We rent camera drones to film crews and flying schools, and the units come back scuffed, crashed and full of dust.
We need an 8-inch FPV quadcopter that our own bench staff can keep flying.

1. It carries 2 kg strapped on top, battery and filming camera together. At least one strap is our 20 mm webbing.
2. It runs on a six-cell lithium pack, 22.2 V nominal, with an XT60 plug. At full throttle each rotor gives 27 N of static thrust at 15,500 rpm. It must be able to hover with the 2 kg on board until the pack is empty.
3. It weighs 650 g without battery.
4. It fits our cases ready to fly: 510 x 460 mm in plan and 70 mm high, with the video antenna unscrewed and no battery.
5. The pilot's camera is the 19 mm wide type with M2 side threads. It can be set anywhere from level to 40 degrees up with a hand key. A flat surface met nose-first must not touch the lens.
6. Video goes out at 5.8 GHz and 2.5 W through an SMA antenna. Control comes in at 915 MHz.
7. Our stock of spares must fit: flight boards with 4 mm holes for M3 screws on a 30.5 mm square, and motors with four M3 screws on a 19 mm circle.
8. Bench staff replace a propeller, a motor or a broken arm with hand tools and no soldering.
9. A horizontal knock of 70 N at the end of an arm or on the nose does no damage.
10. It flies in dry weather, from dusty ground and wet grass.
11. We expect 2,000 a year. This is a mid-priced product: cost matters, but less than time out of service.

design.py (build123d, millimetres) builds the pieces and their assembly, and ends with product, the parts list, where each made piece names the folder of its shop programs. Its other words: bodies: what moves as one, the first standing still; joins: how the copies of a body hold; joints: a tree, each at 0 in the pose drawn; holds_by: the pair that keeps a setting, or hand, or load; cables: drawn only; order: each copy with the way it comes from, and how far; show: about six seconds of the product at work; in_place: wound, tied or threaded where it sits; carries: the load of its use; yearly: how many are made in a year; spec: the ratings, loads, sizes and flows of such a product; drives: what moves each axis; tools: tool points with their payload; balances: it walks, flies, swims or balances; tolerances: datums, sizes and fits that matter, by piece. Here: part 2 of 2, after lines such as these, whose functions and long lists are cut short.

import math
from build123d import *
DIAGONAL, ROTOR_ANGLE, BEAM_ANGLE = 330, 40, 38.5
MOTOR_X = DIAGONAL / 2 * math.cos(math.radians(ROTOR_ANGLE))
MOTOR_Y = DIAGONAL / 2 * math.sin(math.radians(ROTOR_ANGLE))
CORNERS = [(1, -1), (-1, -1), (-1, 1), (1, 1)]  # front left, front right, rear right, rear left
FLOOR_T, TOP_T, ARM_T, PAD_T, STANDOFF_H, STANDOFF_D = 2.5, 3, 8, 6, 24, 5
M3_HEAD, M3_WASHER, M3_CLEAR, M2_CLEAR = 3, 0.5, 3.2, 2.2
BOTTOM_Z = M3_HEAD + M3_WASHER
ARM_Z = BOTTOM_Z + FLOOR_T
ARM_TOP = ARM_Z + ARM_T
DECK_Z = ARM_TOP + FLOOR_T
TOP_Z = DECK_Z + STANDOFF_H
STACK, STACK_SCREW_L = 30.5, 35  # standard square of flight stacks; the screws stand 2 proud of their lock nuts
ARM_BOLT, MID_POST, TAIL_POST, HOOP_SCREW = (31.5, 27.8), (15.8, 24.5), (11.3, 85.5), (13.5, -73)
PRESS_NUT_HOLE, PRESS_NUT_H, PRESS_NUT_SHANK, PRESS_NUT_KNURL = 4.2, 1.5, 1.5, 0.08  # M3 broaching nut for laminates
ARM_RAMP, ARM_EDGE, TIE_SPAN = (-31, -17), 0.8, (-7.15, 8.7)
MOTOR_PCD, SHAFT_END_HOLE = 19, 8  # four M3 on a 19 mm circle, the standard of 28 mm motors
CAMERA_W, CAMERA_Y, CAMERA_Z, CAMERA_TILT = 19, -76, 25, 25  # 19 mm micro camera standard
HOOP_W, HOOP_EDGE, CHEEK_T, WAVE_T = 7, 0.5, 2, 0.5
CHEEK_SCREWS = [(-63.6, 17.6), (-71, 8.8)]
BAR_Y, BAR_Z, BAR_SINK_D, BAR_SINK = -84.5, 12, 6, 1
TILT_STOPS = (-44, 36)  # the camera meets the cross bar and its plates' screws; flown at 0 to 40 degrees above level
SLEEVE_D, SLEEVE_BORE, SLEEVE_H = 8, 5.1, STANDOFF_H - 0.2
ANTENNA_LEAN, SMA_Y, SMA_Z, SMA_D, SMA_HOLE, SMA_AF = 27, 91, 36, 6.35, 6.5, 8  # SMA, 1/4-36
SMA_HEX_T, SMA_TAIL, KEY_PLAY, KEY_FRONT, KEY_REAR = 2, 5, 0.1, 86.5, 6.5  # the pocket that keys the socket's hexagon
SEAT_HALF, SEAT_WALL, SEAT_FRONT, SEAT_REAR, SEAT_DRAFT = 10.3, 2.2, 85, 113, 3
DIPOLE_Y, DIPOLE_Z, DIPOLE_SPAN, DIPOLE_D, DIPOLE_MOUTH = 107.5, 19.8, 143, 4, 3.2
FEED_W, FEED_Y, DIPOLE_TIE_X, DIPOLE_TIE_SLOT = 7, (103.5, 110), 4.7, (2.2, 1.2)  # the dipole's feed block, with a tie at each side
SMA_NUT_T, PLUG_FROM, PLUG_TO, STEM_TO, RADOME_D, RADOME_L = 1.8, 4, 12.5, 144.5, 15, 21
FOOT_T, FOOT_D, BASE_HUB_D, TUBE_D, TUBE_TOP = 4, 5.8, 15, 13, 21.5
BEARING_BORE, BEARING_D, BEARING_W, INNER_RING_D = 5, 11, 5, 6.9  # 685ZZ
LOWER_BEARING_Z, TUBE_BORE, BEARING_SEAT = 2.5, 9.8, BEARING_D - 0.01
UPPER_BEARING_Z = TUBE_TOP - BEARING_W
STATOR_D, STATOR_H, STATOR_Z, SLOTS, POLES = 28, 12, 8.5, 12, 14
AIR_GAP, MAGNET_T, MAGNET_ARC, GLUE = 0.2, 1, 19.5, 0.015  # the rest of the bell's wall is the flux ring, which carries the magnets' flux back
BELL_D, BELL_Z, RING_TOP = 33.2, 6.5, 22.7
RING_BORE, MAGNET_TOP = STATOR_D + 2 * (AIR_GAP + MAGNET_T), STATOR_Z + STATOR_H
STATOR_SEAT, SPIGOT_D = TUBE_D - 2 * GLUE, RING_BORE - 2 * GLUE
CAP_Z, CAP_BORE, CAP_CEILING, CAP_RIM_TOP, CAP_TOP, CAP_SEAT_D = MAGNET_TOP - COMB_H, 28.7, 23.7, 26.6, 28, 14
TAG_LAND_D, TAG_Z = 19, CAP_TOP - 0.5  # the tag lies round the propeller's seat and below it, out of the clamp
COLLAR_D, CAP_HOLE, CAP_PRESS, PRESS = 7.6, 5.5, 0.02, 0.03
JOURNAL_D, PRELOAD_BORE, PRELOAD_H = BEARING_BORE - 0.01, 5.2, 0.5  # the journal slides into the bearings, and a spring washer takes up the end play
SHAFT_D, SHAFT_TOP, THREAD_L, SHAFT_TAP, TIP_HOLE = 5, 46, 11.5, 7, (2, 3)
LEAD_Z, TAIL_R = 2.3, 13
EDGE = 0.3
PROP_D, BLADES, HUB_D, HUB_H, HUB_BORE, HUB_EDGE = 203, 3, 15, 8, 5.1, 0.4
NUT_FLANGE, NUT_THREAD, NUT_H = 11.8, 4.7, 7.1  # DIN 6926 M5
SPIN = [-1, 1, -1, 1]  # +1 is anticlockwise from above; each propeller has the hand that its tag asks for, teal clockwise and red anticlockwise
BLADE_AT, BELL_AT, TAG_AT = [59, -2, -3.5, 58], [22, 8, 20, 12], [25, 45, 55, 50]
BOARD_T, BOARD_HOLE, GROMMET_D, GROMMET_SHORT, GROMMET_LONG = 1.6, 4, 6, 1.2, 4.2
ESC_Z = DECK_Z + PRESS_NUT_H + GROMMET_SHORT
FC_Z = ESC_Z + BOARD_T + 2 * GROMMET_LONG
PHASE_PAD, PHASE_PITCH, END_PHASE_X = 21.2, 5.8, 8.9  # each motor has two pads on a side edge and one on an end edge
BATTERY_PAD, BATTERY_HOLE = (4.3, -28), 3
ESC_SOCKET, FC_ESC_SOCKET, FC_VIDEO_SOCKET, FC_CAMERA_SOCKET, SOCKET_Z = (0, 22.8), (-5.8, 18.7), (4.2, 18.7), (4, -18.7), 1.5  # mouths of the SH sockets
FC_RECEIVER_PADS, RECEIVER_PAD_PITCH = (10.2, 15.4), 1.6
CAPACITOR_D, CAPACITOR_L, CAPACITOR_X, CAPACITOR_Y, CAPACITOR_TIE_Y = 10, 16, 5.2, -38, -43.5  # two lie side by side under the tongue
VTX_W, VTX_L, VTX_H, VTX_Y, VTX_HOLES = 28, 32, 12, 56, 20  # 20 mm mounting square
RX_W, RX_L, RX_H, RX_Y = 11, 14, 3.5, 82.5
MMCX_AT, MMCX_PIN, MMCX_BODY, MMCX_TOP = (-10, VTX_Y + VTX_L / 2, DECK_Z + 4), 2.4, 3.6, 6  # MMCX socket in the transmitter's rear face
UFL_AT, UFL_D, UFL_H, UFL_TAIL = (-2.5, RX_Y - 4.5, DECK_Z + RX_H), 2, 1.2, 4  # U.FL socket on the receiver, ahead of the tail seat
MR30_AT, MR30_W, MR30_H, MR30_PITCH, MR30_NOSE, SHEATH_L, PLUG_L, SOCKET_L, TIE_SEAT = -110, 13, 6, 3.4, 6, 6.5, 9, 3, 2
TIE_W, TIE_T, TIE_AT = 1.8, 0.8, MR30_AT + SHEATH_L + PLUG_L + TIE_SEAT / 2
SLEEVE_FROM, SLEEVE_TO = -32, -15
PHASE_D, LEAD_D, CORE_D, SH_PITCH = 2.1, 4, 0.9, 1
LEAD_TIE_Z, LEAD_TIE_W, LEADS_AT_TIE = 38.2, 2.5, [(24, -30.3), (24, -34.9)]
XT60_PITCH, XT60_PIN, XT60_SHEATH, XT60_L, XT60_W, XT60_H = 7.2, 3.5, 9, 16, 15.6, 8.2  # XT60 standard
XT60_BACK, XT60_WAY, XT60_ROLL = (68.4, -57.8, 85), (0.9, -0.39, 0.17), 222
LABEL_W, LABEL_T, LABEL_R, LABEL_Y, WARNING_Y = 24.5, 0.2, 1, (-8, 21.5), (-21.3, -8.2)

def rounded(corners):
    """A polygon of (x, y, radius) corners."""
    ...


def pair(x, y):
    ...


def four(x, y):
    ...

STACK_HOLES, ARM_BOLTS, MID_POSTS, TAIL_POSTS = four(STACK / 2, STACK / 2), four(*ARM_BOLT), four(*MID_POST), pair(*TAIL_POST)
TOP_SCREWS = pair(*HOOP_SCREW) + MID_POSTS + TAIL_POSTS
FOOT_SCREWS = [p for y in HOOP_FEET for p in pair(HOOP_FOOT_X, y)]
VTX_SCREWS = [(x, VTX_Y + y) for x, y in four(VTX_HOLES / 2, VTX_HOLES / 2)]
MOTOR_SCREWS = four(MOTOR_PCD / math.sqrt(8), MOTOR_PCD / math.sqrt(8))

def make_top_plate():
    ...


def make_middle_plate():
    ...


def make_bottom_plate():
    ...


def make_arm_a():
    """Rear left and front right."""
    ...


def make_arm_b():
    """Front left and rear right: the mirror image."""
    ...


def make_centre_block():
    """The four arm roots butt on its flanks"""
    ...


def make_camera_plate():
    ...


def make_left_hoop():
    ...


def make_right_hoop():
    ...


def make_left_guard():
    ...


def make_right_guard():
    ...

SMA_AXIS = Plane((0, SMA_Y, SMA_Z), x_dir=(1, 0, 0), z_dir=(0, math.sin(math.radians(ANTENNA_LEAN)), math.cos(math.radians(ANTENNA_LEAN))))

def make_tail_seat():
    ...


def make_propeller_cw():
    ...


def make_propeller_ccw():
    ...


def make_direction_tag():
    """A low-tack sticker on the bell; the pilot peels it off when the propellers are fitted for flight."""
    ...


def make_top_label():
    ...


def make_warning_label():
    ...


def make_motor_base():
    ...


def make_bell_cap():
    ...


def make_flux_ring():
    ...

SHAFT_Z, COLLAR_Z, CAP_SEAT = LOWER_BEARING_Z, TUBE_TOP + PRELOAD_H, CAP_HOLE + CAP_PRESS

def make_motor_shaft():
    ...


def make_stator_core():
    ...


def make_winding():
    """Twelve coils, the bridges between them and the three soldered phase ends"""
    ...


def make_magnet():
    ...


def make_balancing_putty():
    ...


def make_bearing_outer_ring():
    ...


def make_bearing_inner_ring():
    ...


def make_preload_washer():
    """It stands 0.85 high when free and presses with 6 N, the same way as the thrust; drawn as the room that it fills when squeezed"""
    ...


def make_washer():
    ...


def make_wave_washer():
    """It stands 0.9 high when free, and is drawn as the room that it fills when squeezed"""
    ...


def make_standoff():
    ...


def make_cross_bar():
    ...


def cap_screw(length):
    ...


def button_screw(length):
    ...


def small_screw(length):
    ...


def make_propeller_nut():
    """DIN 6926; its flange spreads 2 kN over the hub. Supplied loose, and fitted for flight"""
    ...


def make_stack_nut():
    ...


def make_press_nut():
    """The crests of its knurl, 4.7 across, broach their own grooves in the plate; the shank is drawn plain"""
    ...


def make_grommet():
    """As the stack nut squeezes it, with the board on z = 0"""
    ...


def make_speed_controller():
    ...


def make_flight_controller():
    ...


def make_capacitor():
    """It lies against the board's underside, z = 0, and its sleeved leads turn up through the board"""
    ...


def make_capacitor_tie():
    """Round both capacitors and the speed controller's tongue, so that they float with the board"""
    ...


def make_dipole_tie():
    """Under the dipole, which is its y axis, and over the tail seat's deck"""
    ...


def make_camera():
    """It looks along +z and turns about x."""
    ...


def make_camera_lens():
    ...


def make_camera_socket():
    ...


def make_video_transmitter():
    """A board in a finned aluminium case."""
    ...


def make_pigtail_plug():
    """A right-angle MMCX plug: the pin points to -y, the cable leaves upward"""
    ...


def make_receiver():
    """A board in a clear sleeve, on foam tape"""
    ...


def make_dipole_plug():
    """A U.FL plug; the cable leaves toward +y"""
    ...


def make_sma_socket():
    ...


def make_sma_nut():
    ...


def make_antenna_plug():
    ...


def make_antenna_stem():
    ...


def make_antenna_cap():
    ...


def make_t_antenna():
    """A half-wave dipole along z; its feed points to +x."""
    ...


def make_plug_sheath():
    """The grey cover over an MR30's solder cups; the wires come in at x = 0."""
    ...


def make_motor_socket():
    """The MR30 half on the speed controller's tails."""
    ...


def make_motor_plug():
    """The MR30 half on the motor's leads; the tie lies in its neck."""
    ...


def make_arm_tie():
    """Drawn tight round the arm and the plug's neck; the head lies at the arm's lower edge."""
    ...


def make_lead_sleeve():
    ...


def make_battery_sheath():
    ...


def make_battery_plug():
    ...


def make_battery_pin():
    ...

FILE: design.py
def make_lead_tie():
    """It holds the battery lead to the left guard's front sleeve."""
    corners = [(MID_POST[0], -MID_POST[1], 0), *[(x - 0.4, y, 0) for x, y in LEADS_AT_TIE]]
    grip = SLEEVE_D / 2 - 0.2
    with BuildPart() as tie:
        with BuildSketch(Plane.XY.offset(LEAD_TIE_Z)):
            add(offset(rounded(corners), grip + TIE_T, mode=Mode.PRIVATE))
            add(offset(rounded(corners), grip, mode=Mode.PRIVATE), mode=Mode.SUBTRACT)
        extrude(amount=LEAD_TIE_W / 2, both=True)
        with Locations((corners[0][0] - grip - 1.9, corners[0][1], LEAD_TIE_Z)):
            Box(3.4, 4, 4.4)
    return tie.part


# ================================================================ places
def arm_place(sx, sy):
    """The motor's centre on the arm's top face, with x outward along the arm."""
    return Pos(sx * MOTOR_X, sy * MOTOR_Y, ARM_TOP) * Rot(0, 0, math.degrees(math.atan2(sy * math.sin(math.radians(BEAM_ANGLE)), sx * math.cos(math.radians(BEAM_ANGLE)))))


def rotor_place(k, turn, z=0):
    sx, sy = CORNERS[k]
    return Pos(sx * MOTOR_X, sy * MOTOR_Y, ARM_TOP + z) * Rot(0, 0, turn)


ARMS, ROTORS = [arm_place(*c) for c in CORNERS], range(4)
PLUGS = [place * Pos(0, sx * sy * sum(TIE_SPAN) / 2, 0) for place, (sx, sy) in zip(ARMS, CORNERS)]  # on the middle of each beam
UPWARD = Rot(180, 0, 0)  # a screw that goes in from below
SIDE = Plane.YZ.location  # the hoops' and camera plates' x, y, z along the aircraft's y, z, x
CAMERA = Pos(0, CAMERA_Y, CAMERA_Z) * Rot(90 - CAMERA_TILT, 0, 0)
SMA = SMA_AXIS.location
BEARING_ZS = (LOWER_BEARING_Z, UPPER_BEARING_Z)
XT60_AT = Plane(XT60_BACK, z_dir=(-XT60_WAY[1], XT60_WAY[0], 0), x_dir=XT60_WAY).location * Rot(XT60_ROLL, 0, 0)


def sideways(side, x, y, z):
    """A screw whose head lies toward side * x."""
    return Pos(x, y, z) * Rot(0, 90 * side, 0)


if __name__ == "__main__":
    arm_a, arm_b, camera_plate, standoff, washer, press_nut, grommet = make_arm_a(), make_arm_b(), make_camera_plate(), make_standoff(), make_washer(), make_press_nut(), make_grommet()
    base, core, winding, outer_ring, inner_ring, preload_washer = make_motor_base(), make_stator_core(), make_winding(), make_bearing_outer_ring(), make_bearing_inner_ring(), make_preload_washer()
    bell_cap, flux_ring, magnet, shaft, tag, propeller_nut = make_bell_cap(), make_flux_ring(), make_magnet(), make_motor_shaft(), make_direction_tag(), make_propeller_nut()
    propeller_cw, propeller_ccw, stack_nut, lead_sleeve = make_propeller_cw(), make_propeller_ccw(), make_stack_nut(), make_lead_sleeve()
    sheath, motor_socket, motor_plug, arm_tie, battery_pin = make_plug_sheath(), make_motor_socket(), make_motor_plug(), make_arm_tie(), make_battery_pin()
    m3x6, m3x8, m3x10, m3x16, m3x20, m3x35, m2x5 = button_screw(6), button_screw(8), button_screw(10), cap_screw(16), cap_screw(20), cap_screw(STACK_SCREW_L), small_screw(5)
    m2x6, wave_washer, putty, capacitor, dipole_tie = small_screw(6), make_wave_washer(), make_balancing_putty(), make_capacitor(), make_dipole_tie()
    assembly = Compound(children=[
        Pos(0, 0, BOTTOM_Z) * make_bottom_plate(),  # Bottom plate-1
        Pos(0, 0, ARM_TOP) * make_middle_plate(),  # Middle plate-1
        Pos(0, 0, TOP_Z) * make_top_plate(),  # Top plate-1
        Pos(0, 0, ARM_Z) * make_centre_block(),  # Centre block-1
        *[place * arm_a for place in ARMS[1::2]],  # Arm A
        *[place * arm_b for place in ARMS[::2]],  # Arm B
        *[Pos(x, y, DECK_Z) * press_nut for x, y in STACK_HOLES + ARM_BOLTS],  # Press nut
        *[Pos(x, y, M3_HEAD) * washer for x, y in STACK_HOLES + ARM_BOLTS + MID_POSTS],  # Frame washer
        *[Pos(x, y, M3_HEAD) * UPWARD * m3x35 for x, y in STACK_HOLES],  # Stack screw
        *[Pos(x, y, M3_HEAD) * UPWARD * m3x16 for x, y in ARM_BOLTS],  # Arm screw
        *[Pos(x, y, M3_HEAD) * UPWARD * m3x20 for x, y in MID_POSTS],  # Standoff screw
        *[Pos(x, y, DECK_Z) * standoff for x, y in MID_POSTS + TAIL_POSTS],  # Standoff
        *[Pos(x, y, TOP_Z + TOP_T) * m3x8 for x, y in TOP_SCREWS],  # Top screw
        *[Pos(x, y, ARM_TOP) * UPWARD * m3x6 for x, y in TAIL_POSTS],  # Floor screw
        *[Pos(x, y, BOTTOM_Z) * UPWARD * m3x6 for x, y in FOOT_SCREWS],  # Floor screw
        Pos(CAMERA_W / 2, 0, 0) * SIDE * make_left_hoop(),  # Left hoop-1
        Pos(-CAMERA_W / 2, 0, 0) * SIDE * make_right_hoop(),  # Right hoop-1
        *[Pos(x, 0, 0) * SIDE * camera_plate for x in (CAMERA_W / 2, -CAMERA_W / 2 - CHEEK_T)],  # Camera plate
        *[sideways(-s, s * CAMERA_W / 2, y, z) * m2x5 for s in (1, -1) for y, z in CHEEK_SCREWS],  # Camera plate screw
        sideways(1, -CAMERA_W / 2, BAR_Y, BAR_Z) * make_cross_bar(),  # Cross bar-1
        *[sideways(s, s * (CAMERA_W / 2 + HOOP_W - BAR_SINK), BAR_Y, BAR_Z) * m3x10 for s in (1, -1)],  # Cross bar screw
        CAMERA * make_camera(),  # Camera-1
        CAMERA * make_camera_lens(),  # Camera lens-1
        CAMERA * make_camera_socket(),  # Camera socket-1
        *[sideways(s, s * (CAMERA_W / 2 + CHEEK_T), CAMERA_Y, CAMERA_Z) * wave_washer for s in (1, -1)],  # Wave washer
        *[sideways(s, s * (CAMERA_W / 2 + CHEEK_T + WAVE_T), CAMERA_Y, CAMERA_Z) * m2x6 for s in (1, -1)],  # Camera screw
        *[place * base for place in ARMS],  # Motor base
        *[place * core for place in ARMS],  # Stator core
        *[place * winding for place in ARMS],  # Winding
        *[place * lead_sleeve for place in ARMS],  # Lead sleeve
        *[place * Pos(0, 0, z) * outer_ring for place in ARMS for z in BEARING_ZS],  # Bearing outer ring
        *[place * Pos(0, 0, z) * inner_ring for place in ARMS for z in BEARING_ZS],  # Bearing inner ring
        *[place * Pos(0, 0, TUBE_TOP) * preload_washer for place in ARMS],  # Preload washer
        *[place * shaft for place in ARMS],  # Motor shaft
        *[rotor_place(k, BELL_AT[k]) * bell_cap for k in ROTORS],  # Bell cap
        *[rotor_place(k, BELL_AT[k]) * flux_ring for k in ROTORS],  # Flux ring
        *[rotor_place(k, BELL_AT[k] + 360 / POLES * pole - MAGNET_ARC / 2) * magnet for k in ROTORS for pole in range(POLES)],  # Magnet
        *[rotor_place(k, BELL_AT[k]) * putty for k in ROTORS],  # Balancing putty
        *[place * Pos(0, 0, SHAFT_Z - M3_WASHER) * washer for place in ARMS],  # Shaft washer
        *[place * Pos(0, 0, SHAFT_Z - M3_WASHER) * UPWARD * m3x6 for place in ARMS],  # Shaft screw
        *[place * Pos(x, y, -PAD_T) * UPWARD * m3x10 for place in ARMS for x, y in MOTOR_SCREWS],  # Motor screw
        *[rotor_place(k, TAG_AT[k], TAG_Z) * tag for k in ROTORS[::2]],  # Teal tag
        *[rotor_place(k, TAG_AT[k], TAG_Z) * tag for k in ROTORS[1::2]],  # Red tag
        *[rotor_place(k, BLADE_AT[k], CAP_TOP) * propeller_cw for k in ROTORS[::2]],  # Propeller CW
        *[rotor_place(k, BLADE_AT[k], CAP_TOP) * propeller_ccw for k in ROTORS[1::2]],  # Propeller CCW
        *[rotor_place(k, BLADE_AT[k], CAP_TOP + HUB_H) * propeller_nut for k in ROTORS],  # Propeller nut
        *[place * Pos(MR30_AT, 0, MR30_H / 2) * sheath for place in PLUGS],  # Socket sheath
        *[place * Pos(MR30_AT + SHEATH_L, 0, MR30_H / 2) * motor_socket for place in PLUGS],  # Motor socket
        *[place * Pos(MR30_AT + SHEATH_L + PLUG_L, 0, MR30_H / 2) * motor_plug for place in PLUGS],  # Motor plug
        *[place * Pos(MR30_AT + 2 * SHEATH_L + PLUG_L + SOCKET_L, 0, MR30_H / 2) * Rot(0, 0, 180) * sheath for place in PLUGS],  # Plug sheath
        *[place * Pos(TIE_AT, 0, 0) * Rot(0, 0, 90 - 90 * sx * sy) * arm_tie for place, (sx, sy) in zip(PLUGS, CORNERS)],  # Cable tie
        Pos(0, 0, ESC_Z) * make_speed_controller(),  # Speed controller board-1
        Pos(0, 0, FC_Z) * make_flight_controller(),  # Flight controller board-1
        *[Pos(x, y, ESC_Z) * grommet for x, y in STACK_HOLES],  # Grommet
        *[Pos(x, y, FC_Z + BOARD_T) * UPWARD * grommet for x, y in STACK_HOLES],  # Grommet
        *[Pos(x, y, FC_Z + BOARD_T + GROMMET_SHORT) * stack_nut for x, y in STACK_HOLES],  # Stack nut
        *[Pos(side * CAPACITOR_X, 0, ESC_Z) * capacitor for side in (1, -1)],  # Capacitor
        Pos(0, CAPACITOR_TIE_Y, ESC_Z) * make_capacitor_tie(),  # Capacitor tie-1
        XT60_AT * make_battery_sheath(),  # Battery plug sheath-1
        XT60_AT * make_battery_plug(),  # Battery plug-1
        *[XT60_AT * Pos(0, s * XT60_PITCH / 2, 0) * battery_pin for s in (1, -1)],  # Battery plug pin
        Pos(0, VTX_Y, DECK_Z) * make_video_transmitter(),  # Video transmitter-1
        *[Pos(x, y, ARM_TOP) * UPWARD * m2x5 for x, y in VTX_SCREWS],  # Transmitter screw
        Pos(0, RX_Y, DECK_Z) * make_receiver(),  # Receiver-1
        Pos(*MMCX_AT) * make_pigtail_plug(),  # Pigtail plug-1
        Pos(*UFL_AT) * make_dipole_plug(),  # T antenna plug-1
        Pos(0, 0, DECK_Z) * make_left_guard(),  # Left guard-1
        Pos(0, 0, DECK_Z) * Rot(0, 0, 180) * make_right_guard(),  # Right guard-1
        make_lead_tie(),  # Lead tie-1
        Pos(0, 0, DECK_Z) * make_tail_seat(),  # Tail seat-1
        SMA * make_sma_socket(),  # SMA socket-1
        SMA * make_sma_nut(),  # SMA nut-1
        SMA * make_antenna_plug(),  # Video antenna plug-1
        SMA * make_antenna_stem(),  # Video antenna stem-1
        SMA * make_antenna_cap(),  # Video antenna cap-1
        Pos(0, DIPOLE_Y, DIPOLE_Z) * Rot(0, 90, 0) * Rot(0, 0, -90) * make_t_antenna(),  # T antenna-1
        *[Pos(x, y, DIPOLE_Z) * Rot(0, 0, 90) * dipole_tie for x, y in pair(DIPOLE_TIE_X, DIPOLE_Y)],  # T antenna tie
        Pos(0, sum(LABEL_Y) / 2, TOP_Z + TOP_T) * make_top_label(),  # Top label-1
        Pos(0, sum(WARNING_Y) / 2, TOP_Z + TOP_T) * make_warning_label(),  # Warning label-1
    ])


# ================================================================ wiring
def way(place, point, direction, body="frame"):
    """A point of a cable and its direction there, given in a place's coordinates."""
    at = (place * Pos(*point)).position
    return [body, [round(v, 2) for v in at], [round(v, 3) for v in ((place * Pos(Vector(*point) + Vector(*direction))).position - at).normalized()]]


def here(point, direction, body="frame"):
    return way(Location(), point, direction, body)


def cable(d, finish, *through):
    return {"d": d, "finish": finish, "through": list(through)}


def motor_lead(k, lane):
    plug_end = MR30_AT + 2 * SHEATH_L + PLUG_L + SOCKET_L
    points = [(plug_end, MR30_PITCH, MR30_H / 2), (plug_end + 18, PHASE_D + 0.2, PHASE_D / 2 + 0.1), (SLEEVE_FROM - 16, PHASE_D + 0.1, PHASE_D / 2 + 0.1), (SLEEVE_FROM, PHASE_D, LEAD_Z), (-TAIL_R, PHASE_D, LEAD_Z)]
    return cable(PHASE_D, "black rubber", *[way((PLUGS if x < TIE_AT / 2 else ARMS)[k], (x, lane * y, z), (1, 0, 0)) for x, y, z in points])


def phase_tail(k, pad):
    """From a side pad in an arch over the transistors and the end pad's joint, or from the end pad; then out between the standoffs and round one of them to the arm's plug."""
    (sx, sy), top = CORNERS[k], ESC_Z + BOARD_T
    y, lane, on_pad, high = (pad + 0.5) * PHASE_PITCH, (7.4, 9.7, 9.8)[pad], top + PHASE_D / 2 + 0.3, top + 4.6
    turn_x, loop = 17.3, 38.2 - pad * (PHASE_D + 0.2)
    radius, out = turn_x - lane, loop - MID_POST[1]
    from_side = [((PHASE_PAD + 1, y, on_pad), (-1, 0, 0.5)), ((turn_x, y, high - 1.3), (-1, 0, 0.25)), ((turn_x - radius * math.sqrt(0.5), y + radius * (1 - math.sqrt(0.5)), high - 0.4), (-1, 1, 0.1)),
                 ((lane, y + radius, high - 0.2), (0, 1, 0.03)), ((lane, MID_POST[1], high), (0, 1, -0.12))]
    from_end = [((END_PHASE_X, PHASE_PAD - 1, on_pad), (0.15, 1, 0)), ((lane, MID_POST[1], on_pad), (0.3, 1, 0))]
    points = [*(from_side if pad < 2 else from_end), ((lane + out * (1 - math.sqrt(0.5)) + 1.3 * (pad == 2), MID_POST[1] + out * math.sqrt(0.5), top + (2, 2, 0.4)[pad]), (1, 1, -0.45)),
              ((lane + out + pad / 2, loop, top - (1, 1, 1.3)[pad]), (1, 0, -0.2))]
    plan = [here((sx * p[0], sy * p[1], p[2]), (sx * d[0], sy * d[1], d[2])) for p, d in points]
    return cable(PHASE_D, "black rubber", *plan, way(PLUGS[k], (MR30_AT, sx * sy * (1 - pad) * MR30_PITCH, MR30_H / 2), (1, 0, -0.1)))


def battery_lead(finish, side, start, points):
    """Red from the board's plus pad to the pin at the plug's square end, black from its minus pad to the pin at the keyed end."""
    pad = here((side * BATTERY_PAD[0], BATTERY_PAD[1], ESC_Z + BOARD_T + LEAD_D / 2), start)
    return cable(LEAD_D, finish, pad, *[here(p, d) for p, d in points], way(XT60_AT, (0, -side * XT60_PITCH / 2, 0), (1, 0, 0)))


def harness(colours, *points):
    """Cores side by side, from -x to +x; points are (place, point, direction) and perhaps a body."""
    return [cable(CORE_D, f"{colour} plastic", *[way(place, (x + (n - (len(colours) - 1) / 2) * SH_PITCH, y, z), *rest) for place, (x, y, z), *rest in points]) for n, colour in enumerate(colours)]


def receiver_core(colour, n):
    """Up from its pad, back over the transmitter and down to the receiver."""
    (x, y), bend, high = FC_RECEIVER_PADS, 3.5, FC_Z + BOARD_T + 3.5 + n * SH_PITCH
    start, end = y + (1.5 - n) * RECEIVER_PAD_PITCH, RX_Y - 4 + n * SH_PITCH
    return cable(CORE_D, f"{colour} plastic", here((x, start, FC_Z + BOARD_T), (0, 0, 1)), here((x, start + bend + n * SH_PITCH, high), (0, 1, 0)), here((4.5, VTX_Y, high), (0, 1, 0)),
                 here((4, RX_Y - 10, high), (0, 1, 0)), here((3.5, end, FC_Z - 1), (0, 0, -1)), here((3.5, end, DECK_Z + RX_H), (0, 0, -1)))


ESC_PLUG_Z, FC_PLUG_Z, LEVEL = ESC_Z + BOARD_T + SOCKET_Z, FC_Z + BOARD_T + SOCKET_Z, Location()
LOOP_R, LOOP_Y = (FC_PLUG_Z - ESC_PLUG_Z) / 2, ESC_SOCKET[1] + 4
# Battery rail: six cells, 22.2 V, through the XT60 and the 12 AWG pair to the speed controller; 40 A in a hover with 2 kg at most, 95 A at rated torque, 165 A in bursts.
# Two capacitors across its pads take the bridges' ripple, 10 A in that hover; ceramics beside the transistors take the switching edges.
# Motors: one bridge each, by three 18 AWG tails, an MR30 and three leads; 24 A at rated torque, 41 A peak. They have no brake or encoder: the bridge brakes, and times itself by the idle phase.
# Each bridge's processor reads the shunts' signal and its own temperature, and holds the rail to 165 A, and after ten seconds to what the plugs bear for good in the air stream.
# Bridges and video transmitter are cooled by the air through the open body.
# 10 V for the gates and 3.3 V for the four processors come from the speed controller's own converter.
# Stack harness, eight cores: battery rail (1 A), ground, four motor commands, current signal, and a spare that ends at the speed controller's socket.
# 5 V rail, 1 A, from the flight controller's converter: camera (three cores, with video) and receiver (four cores, with its serial port). 3.3 V from it: processor, gyro, overlay chip, memory.
# Video transmitter: battery rail (0.6 A), ground, control and video from the flight controller; its output by the pigtail to the SMA socket.
# There is no switch, fuse or fan: disarming or loss of the link stops the motors, and pulling the XT60 cuts the supply.
cables = [
    *[motor_lead(k, lane) for k in ROTORS for lane in (-1, 0, 1)],
    *[phase_tail(k, pad) for k in ROTORS for pad in range(3)],
    battery_lead("black rubber", 1, (0.15, -0.7, 0.7), [((8.7, -33.5, 28.4), (0.75, -0.42, 0.5)), ((17.3, -34.1, 33.3), (0.85, 0.33, 0.43)), ((*LEADS_AT_TIE[0], LEAD_TIE_Z), (0.6, 0.3, 0.75)),
                                                       ((35, -28.5, 56), (0.68, -0.1, 0.72)), ((54, -42, 74.5), (0.65, -0.6, 0.46))]),
    battery_lead("red plastic", -1, (0.25, -0.9, 0.3), [((2.5, -38, 26), (0.75, -0.6, 0.2)), ((14, -40.3, 29.3), (0.9, 0.2, 0.4)), ((*LEADS_AT_TIE[1], LEAD_TIE_Z), (0.5, 0.3, 0.81)),
                                                        ((36.5, -35.5, 58.5), (0.58, -0.28, 0.76)), ((53, -48.5, 78.5), (0.6, -0.56, 0.57))]),
    *harness(["grey", "yellow", *["white"] * 4, "red", "black"], (LEVEL, (*ESC_SOCKET, ESC_PLUG_Z), (0, 1, 0)), (LEVEL, (ESC_SOCKET[0], LOOP_Y, ESC_PLUG_Z), (-0.1, 1, 0)),
             (LEVEL, (FC_ESC_SOCKET[0] / 2, LOOP_Y + LOOP_R + 0.5, ESC_PLUG_Z + LOOP_R), (-0.45, 0, 1)), (LEVEL, (FC_ESC_SOCKET[0], LOOP_Y, FC_PLUG_Z), (-0.1, -1, 0)), (LEVEL, (*FC_ESC_SOCKET, FC_PLUG_Z), (0, -1, 0))),
    *harness(["red", "black", "yellow"], (LEVEL, (*FC_CAMERA_SOCKET, FC_PLUG_Z), (0, -1, 0)), (LEVEL, (4, -36, 37.5), (0, -1, 0)), (LEVEL, (4, -46.5, 30.5), (0, -0.6, -1)), (LEVEL, (4, -55, 24), (0, -1, 0)),
             (CAMERA, (4, CAMERA_W / 2 - 1.5, -10.5), (0, 0, 1), "camera")),
    *harness(["red", "black", "green", "yellow"], (LEVEL, (*FC_VIDEO_SOCKET, FC_PLUG_Z), (0, 1, 0)), (LEVEL, (FC_VIDEO_SOCKET[0], VTX_Y - VTX_L / 2, DECK_Z + 5), (0, 1, -0.2))),
    *[receiver_core(colour, n) for n, colour in enumerate(["white", "yellow", "black", "red"])],
    # Both antenna leads lie in a loop, so that the tail seat can flex, or be lifted off its posts with them plugged in.
    cable(1.8, "copper", way(Pos(*MMCX_AT), (0, MMCX_BODY / 2, MMCX_TOP), (0, 0, 1)), here((-10.6, 68, DECK_Z + 16.6), (0.15, -1, 0.2)), here((-4, 62.5, DECK_Z + 17.8), (1, -0.1, 0)), here((4.6, 69.3, DECK_Z + 15.9), (0.1, 1, -0.15)),
          here((0.3, 82.4, DECK_Z + 9.9), (0, 1, 0)), way(SMA, (0, 0, -SEAT_WALL - SMA_TAIL), (0, 0, 1))),
    cable(1.1, "black plastic", way(Pos(*UFL_AT), (0, UFL_TAIL, UFL_H), (0, 1, 0)), here((-5, 96, DECK_Z + 5.2), (0, 1, 0)), here((0, 101, DECK_Z + 5.5), (1, 0, 0)), here((5.5, 95.5, DECK_Z + 4.4), (0, -1, -0.15)),
          here((0.3, 90.5, DECK_Z + 3.1), (-1, 0, -0.1)), here((-4.4, 95, DECK_Z + 2.7), (0, 1, 0)), here((0, FEED_Y[0], DIPOLE_Z), (0.2, 1, 0))),
]


# ================================================================ product
def copies(name, count, first=1):
    return [f"{name}-{first + n}" for n in range(count)]


def of_motor(name, k, each=1):
    return copies(name, each, k * each + 1)


ROTOR_NAMES = ["front left rotor", "front right rotor", "rear right rotor", "rear left rotor"]
ARM_COPIES, TAGS, PROPELLERS = ["Arm B-1", "Arm A-1", "Arm B-2", "Arm A-2"], ["Teal tag-1", "Red tag-1", "Teal tag-2", "Red tag-2"], ["Propeller CW-1", "Propeller CCW-1", "Propeller CW-2", "Propeller CCW-2"]
ABOVE, BELOW = [0, 0, 1], [0, 0, -1]


def put(what, side=ABOVE, travel=30):
    return {"put": [what] if isinstance(what, str) else what, "from": list(side), "travel": travel}


def with_washer(screw, washer, side=BELOW, travel=30):
    """The washer goes on its screw first, and the two go in as one."""
    name = f"{screw} with washer".lower()
    return [{"group": name, "steps": [{"put": [screw]}, put(washer, [-v for v in side], travel)]}, put(f"@{name}", side, travel)]


def frame_screws(name, first_washer):
    return [step for screw, washer in zip(copies(name, 4), copies("Frame washer", 4, first_washer)) for step in with_washer(screw, washer, travel=40)]


def motor_steps(k):
    n = k + 1
    outward = (ARMS[k] * Pos(1, 0, 0)).position - ARMS[k].position
    return [
        {"group": f"stator {n}", "steps": [{"put": [f"Stator core-{n}"]}, {"put": [f"Winding-{n}"], "in_place": "wound"}]},
        {"group": f"bell {n}", "steps": [{"put": [f"Bell cap-{n}"]}, put(f"Motor shaft-{n}", BELOW), put(f"Flux ring-{n}", BELOW), put(of_motor("Magnet", k, POLES), BELOW),
                                         put(f"Balancing putty-{n}", BELOW)]},  # on the balancing machine
        {"group": f"motor {n}", "steps": [
            {"put": [f"Motor base-{n}"]}, put([f"Bearing outer ring-{2 * n - 1}", f"Bearing inner ring-{2 * n - 1}"], BELOW), put([f"Bearing outer ring-{2 * n}", f"Bearing inner ring-{2 * n}"]),
            put(f"@stator {n}"), put(f"Preload washer-{n}"), put(f"@bell {n}"), *with_washer(f"Shaft screw-{n}", f"Shaft washer-{n}")]},
        put(f"@motor {n}"), put(of_motor("Motor screw", k, 4), BELOW), put(f"Lead sleeve-{n}", -outward, 10),
        {"group": f"socket {n}", "steps": [{"put": [f"Motor socket-{n}"]}, put(f"Socket sheath-{n}", -outward, 10)]}, put(f"@socket {n}"),
        {"group": f"plug {n}", "steps": [{"put": [f"Motor plug-{n}"]}, put(f"Plug sheath-{n}", outward, 10)]}, put(f"@plug {n}", outward, 10),
        {"put": [f"Cable tie-{n}"], "in_place": "tied"},
    ]


def hoop_steps(name, side, n):
    inward = [-side, 0, 0]
    return {"group": name.lower(), "steps": [{"put": [f"{name}-1"]}, put(f"Camera plate-{n}", inward), put(copies("Camera plate screw", 2, 2 * n - 1), inward)]}


def tapped(d, pitch, start, end, male=False):
    return {"male": male, "d": d, "pitch": pitch, "from": list(start), "to": list(end)}


def made(folder, material, finish, **more):
    return {"folder": folder, "material": material, "finish": finish, **more}


def bought(name, finish, material, grams, **more):
    return {"bought": name, "finish": finish, "material": material, "grams": grams, **more}


CARBON = "phenolic laminate"
WEAVE, ANODISED, BLACK_STEEL, SMA_PITCH = "#2c2d30 plastic", "#303134 anodised", "blackened steel", 0.706
CAMERA_UNIT, VIDEO_ANTENNA, XT60_PLUG = "FPV micro camera 19 mm, 5 V 0.2 A", "5.8 GHz circular-polarised antenna with SMA plug", "XT60H male battery plug 60 A"
MR30_SOCKET, MR30_PLUG = "MR30 three-pole motor socket 30 A", "MR30 three-pole motor plug 30 A"
BLACK_SCREW = lambda size: {"bought": size, "finish": BLACK_STEEL}
FULL_RPM, FULL_THRUST, RATED_TORQUE, PEAK_TORQUE, PEAK_AMPS = 15500, 27, 0.25, 0.42, 41  # of one rotor, N, N m and A

product = {
    "name": "8-inch FPV quadcopter",
    "yearly": 2000,
    "pieces": {
        "Top plate": made("top_plate", CARBON, WEAVE),
        "Middle plate": made("middle_plate", CARBON, WEAVE),
        "Bottom plate": made("bottom_plate", CARBON, WEAVE),
        "Arm A": made("arm_a", CARBON, WEAVE),
        "Arm B": made("arm_b", CARBON, WEAVE),
        "Centre block": made("centre_block", CARBON, WEAVE),
        "Camera plate": made("camera_plate", CARBON, WEAVE),
        "Left hoop": made("left_hoop", "aluminium 7075-T6", ANODISED),
        "Right hoop": made("right_hoop", "aluminium 7075-T6", ANODISED),
        "Left guard": made("left_guard", "TPU", "black plastic"),
        "Right guard": made("right_guard", "TPU", "black plastic"),
        "Tail seat": made("tail_seat", "TPU", "black plastic"),
        "Motor base": made("motor_base", "aluminium 6061-T6", ANODISED),
        "Bell cap": made("bell_cap", "aluminium 6061-T6", ANODISED),  # it bears the shaft's press fit in the wet without stress corrosion
        "Flux ring": made("flux_ring", "mild steel S235", "#303134 paint"),
        "Motor shaft": made("motor_shaft", "stainless steel 420", "stainless steel"),
        "Propeller CW": made("propeller_cw", "PA6-GF30", "#1d1f23 plastic"),
        "Propeller CCW": made("propeller_ccw", "PA6-GF30", "#1d1f23 plastic"),
        "Teal tag": made("direction_tag", "PET", "#2fc4c8 plastic"),
        "Red tag": made("direction_tag", "PET", "#b02a35 plastic"),
        "Top label": made("top_label", "PET", "#232427 plastic"),
        "Warning label": made("warning_label", "PET", "#e6dc1e plastic"),
        "Speed controller board": made("speed_controller", "FR4", "black plastic"),
        "Flight controller board": made("flight_controller", "FR4", "black plastic"),
        "Stator core": bought("stator core of a 2812 brushless motor, 12 slots, 900 KV", "#27452f paint", "electrical steel M270-35A", 24),

        "Winding": bought("enamelled copper wire 0.65 mm, 8 turns a tooth, three phases in delta, 22.2 V 41 A", "copper", "copper", 12),
        "Magnet": bought("neodymium arc magnet N52H 12 x 5.2 x 1", "nickel", "neodymium", 0.44),
        "Bearing outer ring": {"bought": "BEARING 685"},
        "Bearing inner ring": {"bought": "BEARING 685"},
        "Balancing putty": bought("epoxy balancing putty", "#2f62b5 plastic", "resin", 0.02),
        "Preload washer": bought("two-wave spring washer 5.2 x 6.9 x 0.18, 0.85 mm free, 6 N at 0.5 mm", "stainless steel", "stainless spring steel 301", 0.02),
        "Shaft washer": {"bought": "ISO7089 M3"},
        "Frame washer": BLACK_SCREW("ISO7089 M3"),
        "Shaft screw": {"bought": "ISO7380 M3x6"},
        "Motor screw": BLACK_SCREW("ISO7380 M3x10"),
        "Stack screw": bought("fully threaded socket cap screw M3 x 35, class 12.9", BLACK_STEEL, "alloy steel 42CrMo4", 1.9, threads=[tapped(3, 0.5, (0, 0, -1), (0, 0, -STACK_SCREW_L), True)]),
        "Arm screw": BLACK_SCREW("ISO4762 M3x16"),
        "Standoff screw": BLACK_SCREW("ISO4762 M3x20"),
        "Top screw": {"bought": "ISO7380 M3x8", "finish": "nickel"},
        "Floor screw": {"bought": "ISO7380 M3x6", "finish": "nickel"},
        "Cross bar screw": {"bought": "ISO7380 M3x10", "finish": "nickel"},
        "Camera plate screw": BLACK_SCREW("ISO4762 M2x5"),
        "Camera screw": BLACK_SCREW("ISO4762 M2x6"),
        "Wave washer": bought("light wave spring washer 2.2 x 5, 60 N at 0.5 mm", BLACK_STEEL, "spring steel", 0.02),
        "Transmitter screw": BLACK_SCREW("ISO4762 M2x5"),
        "Press nut": bought("knurled broaching nut M3 for laminates, 4.2 mm hole", "zinc steel", "free-cutting steel 11SMnPb30", 0.25, threads=[tapped(3, 0.5, (0, 0, PRESS_NUT_H), (0, 0, -PRESS_NUT_SHANK))]),
        "Stack nut": {"bought": "ISO10511 M3"},
        "Propeller nut": bought("flanged nylon-insert lock nut DIN 6926 M5", BLACK_STEEL, "cold-heading steel C10C", 2, threads=[tapped(SHAFT_D, 0.8, (0, 0, 0), (0, 0, NUT_THREAD))]),
        "Standoff": bought("round aluminium spacer M3 x 24", ANODISED, "aluminium 6061-T6", 0.8, threads=[tapped(3, 0.5, (0, 0, 0), (0, 0, STANDOFF_H))]),
        "Cross bar": bought("round aluminium spacer M3 x 19", ANODISED, "aluminium 6061-T6", 0.7, threads=[tapped(3, 0.5, (0, 0, 0), (0, 0, CAMERA_W))]),
        "Grommet": bought("silicone damping grommet M3 x 8 for a 4 mm hole", "yellow plastic", "silicone", 0.15),
        "Camera": bought(CAMERA_UNIT, "black plastic", "ABS", 7, threads=[tapped(2, 0.4, (s * CAMERA_W / 2, 0, 0), (s * (CAMERA_W / 2 - 4), 0, 0)) for s in (1, -1)]),
        "Camera lens": bought(CAMERA_UNIT, "#141625 plastic", "glass", 0.1),
        "Camera socket": bought(CAMERA_UNIT, "#e4dfcb plastic", "PA6", 0.2),
        "Video transmitter": bought("5.8 GHz video transmitter with heat sink, 2.5 W radio output, 7 to 36 V", "#3d3e3e paint", "aluminium 6061-T6", 17,
                                    threads=[tapped(2, 0.4, (x, y, 0), (x, y, 4)) for x, y in four(VTX_HOLES / 2, VTX_HOLES / 2)]),
        "Receiver": bought("ELRS 915 MHz receiver 5 V 0.1 A, on foam tape", "#22262b plastic", "FR4", 1),
        "SMA socket": bought("SMA bulkhead socket on a pigtail", "gold", "brass C360", 3, threads=[tapped(SMA_D, SMA_PITCH, (0, 0, -SEAT_WALL), (0, 0, PLUG_FROM + 4.5), True)]),
        "Pigtail plug": bought("MMCX right-angle plug on the pigtail", "gold", "brass C360", 0.6),
        "SMA nut": bought("SMA panel nut 1/4-36", "gold", "brass C360", 0.4, threads=[tapped(SMA_D, SMA_PITCH, (0, 0, 0), (0, 0, SMA_NUT_T))]),
        "Video antenna plug": bought(VIDEO_ANTENNA, "gold", "brass C360", 2.5, threads=[tapped(SMA_D, SMA_PITCH, (0, 0, PLUG_FROM), (0, 0, PLUG_FROM + 4.5))]),
        "Video antenna stem": bought(VIDEO_ANTENNA, "black plastic", "copper", 5),
        "Video antenna cap": bought(VIDEO_ANTENNA, "white plastic", "PC", 2),
        "T antenna": bought("915 MHz T dipole antenna", "black plastic", "copper", 2.5),
        "T antenna plug": bought("U.FL plug on the dipole's lead", "gold", "phosphor bronze", 0.05),
        "Capacitor": bought("hybrid polymer capacitor 470uF 35V, 10 x 16, 11 milliohms, 5 A ripple at 125 C, sleeved leads", "#1c2733 plastic", "aluminium 1050-H14", 2.2),
        "Battery plug": bought(XT60_PLUG, "#e8b31a plastic", "PA6", 1.5),
        "Battery plug sheath": bought(XT60_PLUG, "#56595e plastic", "PA6", 0.6),
        "Battery plug pin": bought(XT60_PLUG, "gold", "brass C360", 0.55),
        "Motor socket": bought(MR30_SOCKET, "#e8b31a plastic", "PA6", 1),
        "Socket sheath": bought(MR30_SOCKET, "#56595e plastic", "PA6", 0.2),
        "Motor plug": bought(MR30_PLUG, "#e8b31a plastic", "PA6", 0.9),
        "Plug sheath": bought(MR30_PLUG, "#56595e plastic", "PA6", 0.2),
        "Cable tie": bought("cable tie 1.8 x 100", "black plastic", "PA6", 0.15),
        "T antenna tie": bought("cable tie 1.8 x 100", "black plastic", "PA6", 0.1),
        "Lead tie": bought("cable tie 2.5 x 100", "black plastic", "PA6", 0.2),
        "Capacitor tie": bought("cable tie 2.5 x 100", "black plastic", "PA6", 0.2),
        "Lead sleeve": bought("heat-shrink sleeve 6 x 17", "#333438 plastic", "rubber", 0.2),
    },
    "bodies": {
        "frame": ["Bottom plate-1"],
        **{name: [*(f"{piece}-{k + 1}" for piece in ("Motor shaft", "Bell cap", "Flux ring", "Balancing putty", "Preload washer", "Shaft washer", "Shaft screw", "Propeller nut")), *of_motor("Bearing inner ring", k, 2),
                  *of_motor("Magnet", k, POLES), TAGS[k], PROPELLERS[k]] for k, name in enumerate(ROTOR_NAMES)},
        "camera": ["Camera-1", "Camera lens-1", "Camera socket-1", *copies("Wave washer", 2), *copies("Camera screw", 2)],
    },
    "joins": [
        *[[nut, "Middle plate-1", "press"] for nut in copies("Press nut", 8)],
        *[join for n in range(1, 5) for join in (
            [f"Stator core-{n}", f"Motor base-{n}", "glue"], [f"Winding-{n}", f"Stator core-{n}", "tie"], [f"Motor shaft-{n}", f"Bell cap-{n}", "press"], [f"Flux ring-{n}", f"Bell cap-{n}", "glue"],
            *[[magnet, f"Flux ring-{n}", "glue"] for magnet in of_motor("Magnet", n - 1, POLES)], *[[race, f"Motor base-{n}", "press"] for race in of_motor("Bearing outer ring", n - 1, 2)],
            [f"Balancing putty-{n}", f"Flux ring-{n}", "glue"], [TAGS[n - 1], f"Bell cap-{n}", "glue"],
            [f"Shaft screw-{n}", f"Motor shaft-{n}", "glue"], *[[bolt, f"Motor base-{n}", "glue"] for bolt in of_motor("Motor screw", n - 1, 4)],  # medium thread lock, which a key undoes
            [f"Motor plug-{n}", f"Motor socket-{n}", "press"],  # held by its three sprung contacts and pulled by hand
            [f"Cable tie-{n}", f"Motor plug-{n}", "tie"], [f"Cable tie-{n}", ARM_COPIES[n - 1], "tie"])],
        *[[pin, "Battery plug-1", "press"] for pin in copies("Battery plug pin", 2)],
        ["Lead tie-1", "Left guard-1", "tie"],
        *[join for can in copies("Capacitor", 2) for join in ([can, "Speed controller board-1", "solder"], ["Capacitor tie-1", can, "tie"])],
        ["Capacitor tie-1", "Speed controller board-1", "tie"],
        ["Pigtail plug-1", "Video transmitter-1", "press"], ["T antenna plug-1", "Receiver-1", "press"],  # sprung coaxial plugs, pushed on and pulled off by hand
        ["Receiver-1", "Middle plate-1", "glue"],  # double-sided foam tape
        ["T antenna-1", "Tail seat-1", "snap"],
        *[[tie, piece, "tie"] for tie in copies("T antenna tie", 2) for piece in ("T antenna-1", "Tail seat-1")],
        ["Top label-1", "Top plate-1", "glue"],
        ["Warning label-1", "Top plate-1", "glue"],
    ],
    "joints": [
        *[{"name": name, "type": "hinge", "on": "frame", "moves": name, "at": list(rotor_place(k, 0, TUBE_TOP).position), "axis": [0, 0, 1]} for k, name in enumerate(ROTOR_NAMES)],
        {"name": "camera tilt", "type": "hinge", "on": "frame", "moves": "camera", "at": [0, CAMERA_Y, CAMERA_Z], "axis": [-1, 0, 0], "range": list(TILT_STOPS), "holds_by": ["Wave washer-1", "Camera plate-1"]},
    ],
    "drives": [{"joint": name, "by": [f"Stator core-{k + 1}", f"Flux ring-{k + 1}"], "rated": RATED_TORQUE, "peak": PEAK_TORQUE, "speed": 6 * FULL_RPM, "brake": False} for k, name in enumerate(ROTOR_NAMES)],
    "tools": [{"on": "Top plate-1", "at": [0, 0, TOP_Z + TOP_T], "payload_kg": 2}],  # the battery and a filming camera, strapped on top
    "balances": True,
    "carries": [{"on": ["Top plate-1"], "newtons": 20}],
    "cables": cables,
    "order": [
        # The frame is built on a jig: a pin in the middle, and a rest with a pin under each motor hole, which holds the arm level and at its angle. The standoff screws are the pilots for arms and deck.
        {"put": ["Bottom plate-1"]}, *frame_screws("Standoff screw", 9), put("Centre block-1"), put(ARM_COPIES),
        {"group": "deck", "steps": [{"put": ["Middle plate-1"]}, put(copies("Press nut", 8))]}, put("@deck"), put(copies("Standoff", 6)),
        *frame_screws("Stack screw", 1), *frame_screws("Arm screw", 5), put(copies("Floor screw", 2), BELOW),
        hoop_steps("Left hoop", 1, 1), hoop_steps("Right hoop", -1, 2), put(["@left hoop", "@right hoop"]), put(copies("Floor screw", 4, 3), BELOW),
        put("Cross bar-1", [0, -1, 0]), put("Cross bar screw-1", [1, 0, 0]), put("Cross bar screw-2", [-1, 0, 0]),
        *[step for k in ROTORS for step in motor_steps(k)],
        {"group": "speed controller", "steps": [{"put": ["Speed controller board-1"]}, put(copies("Grommet", 4), travel=8), put(copies("Capacitor", 2), BELOW), {"put": ["Capacitor tie-1"], "in_place": "tied"}]},
        put("@speed controller"),
        {"group": "battery plug", "steps": [{"put": ["Battery plug-1", *copies("Battery plug pin", 2)]}, put("Battery plug sheath-1", -Vector(XT60_WAY), 12)]}, put("@battery plug"),
        {"group": "flight controller", "steps": [{"put": ["Flight controller board-1"]}, put(copies("Grommet", 4, 5), BELOW, 8)]}, put("@flight controller"), put(copies("Stack nut", 4)),
        put(["Camera-1", "Camera lens-1", "Camera socket-1"]), *with_washer("Camera screw-1", "Wave washer-1", [1, 0, 0]), *with_washer("Camera screw-2", "Wave washer-2", [-1, 0, 0]),
        put("Video transmitter-1"), put(copies("Transmitter screw", 4), BELOW), put("Receiver-1"), put(["Left guard-1", "Right guard-1"]), {"put": ["Lead tie-1"], "in_place": "tied"},
        {"group": "tail", "steps": [{"put": ["Tail seat-1"]}, put("SMA socket-1", -SMA_AXIS.z_dir), put("SMA nut-1", SMA_AXIS.z_dir), put("T antenna-1", BELOW),
                                    {"put": copies("T antenna tie", 2), "in_place": "tied"}]},
        put("@tail"), put("Pigtail plug-1", [0, 1, 0], 4), put("T antenna plug-1", travel=4),
        put("Top plate-1"), put(copies("Top screw", 8)), put("Top label-1"), put("Warning label-1"),
        put(["Video antenna plug-1", "Video antenna stem-1", "Video antenna cap-1"], SMA_AXIS.z_dir),
        put(TAGS), put(PROPELLERS), put(copies("Propeller nut", 4)),
    ],
    "show": [
        {"move": {"camera tilt": -CAMERA_TILT}, "seconds": 0.7},
        {"move": {"camera tilt": 40 - CAMERA_TILT}, "seconds": 0.8},
        {"move": {name: 360 * spin for name, spin in zip(ROTOR_NAMES, SPIN)}, "seconds": 1.5},
        {"move": {"camera tilt": 0, **{name: 2520 * spin for name, spin in zip(ROTOR_NAMES, SPIN)}}, "seconds": 3, "steady": True},
    ],
    # The air gap loses 0.14 at worst: stator 0.03 and ring 0.04 on their seats, 0.03 by the seats' positions and the journal's play, 0.04 by the magnets and the core.
    "tolerances": {
        "Motor base": {"general": "ISO 2768-mK", "datums": [[MOTOR_PCD / 2 - 2.5, 0, 0], [STATOR_SEAT / 2, 0, STATOR_Z + 5]],
                       "features": [{"at": [STATOR_SEAT / 2, 0, STATOR_Z + 5], "size": "h6", "ra": 1.6},
                                    *[{"at": [0, 0, z + BEARING_W / 2], "d": BEARING_SEAT, "size": "JS6", "position": 0.02, "ra": 0.8} for z in BEARING_ZS],
                                    *[{"at": [(TUBE_BORE + BEARING_SEAT) / 4, 0, z], "place": 0.03} for z in (LOWER_BEARING_Z + BEARING_W, UPPER_BEARING_Z)]]},
        "Motor shaft": {"general": "ISO 2768-mK", "datums": [[(JOURNAL_D + COLLAR_D) / 4, 0, COLLAR_Z], [JOURNAL_D / 2, 0, STATOR_Z + 5]],
                        "features": [{"at": [JOURNAL_D / 2, 0, STATOR_Z + 5], "size": "js5", "ra": 0.4}, {"at": [CAP_SEAT / 2, 0, CAP_CEILING + 2], "size": "js5", "position": 0.01, "ra": 0.4},
                                     {"at": [JOURNAL_D / 2 - 2 * EDGE, 0, SHAFT_Z], "place": 0.03}]},
        "Bell cap": {"general": "ISO 2768-mK", "datums": [[COLLAR_D / 2 - EDGE, 0, CAP_CEILING], [CAP_HOLE / 2, 0, CAP_CEILING + 2]],
                     "features": [{"at": [0, 0, CAP_CEILING + 2], "size": "H6", "ra": 0.8}, {"at": [SPIGOT_D / 2, 0, MAGNET_TOP + 1], "size": "h6", "position": 0.02, "ra": 1.6},
                                  {"at": [(SPIGOT_D + BELL_D) / 4, 0, RING_TOP], "place": 0.02}]},
        "Flux ring": {"general": "ISO 2768-mK", "datums": [[BELL_D / 2 - EDGE, 0, RING_TOP], [RING_BORE / 2, 0, STATOR_Z + 5]],
                      "features": [{"at": [RING_BORE / 2, 0, STATOR_Z + 5], "size": "H7", "ra": 1.6}, {"at": [BELL_D / 2, 0, STATOR_Z + 5], "size": "h8", "position": 0.03}]},
    },
    "spec": {"grams": 650, "volts": 22.2, "rpm": FULL_RPM, "mates": [["Speed controller board-1", "holes 30.5"], ["Motor base-1", "PCD 19"]],
             "loads": [*[{"on": base, "newtons": FULL_THRUST, "way": ABOVE} for base in copies("Motor base", 4)], *[{"joint": name, "newton_metres": PEAK_TORQUE} for name in ROTOR_NAMES]]},
}
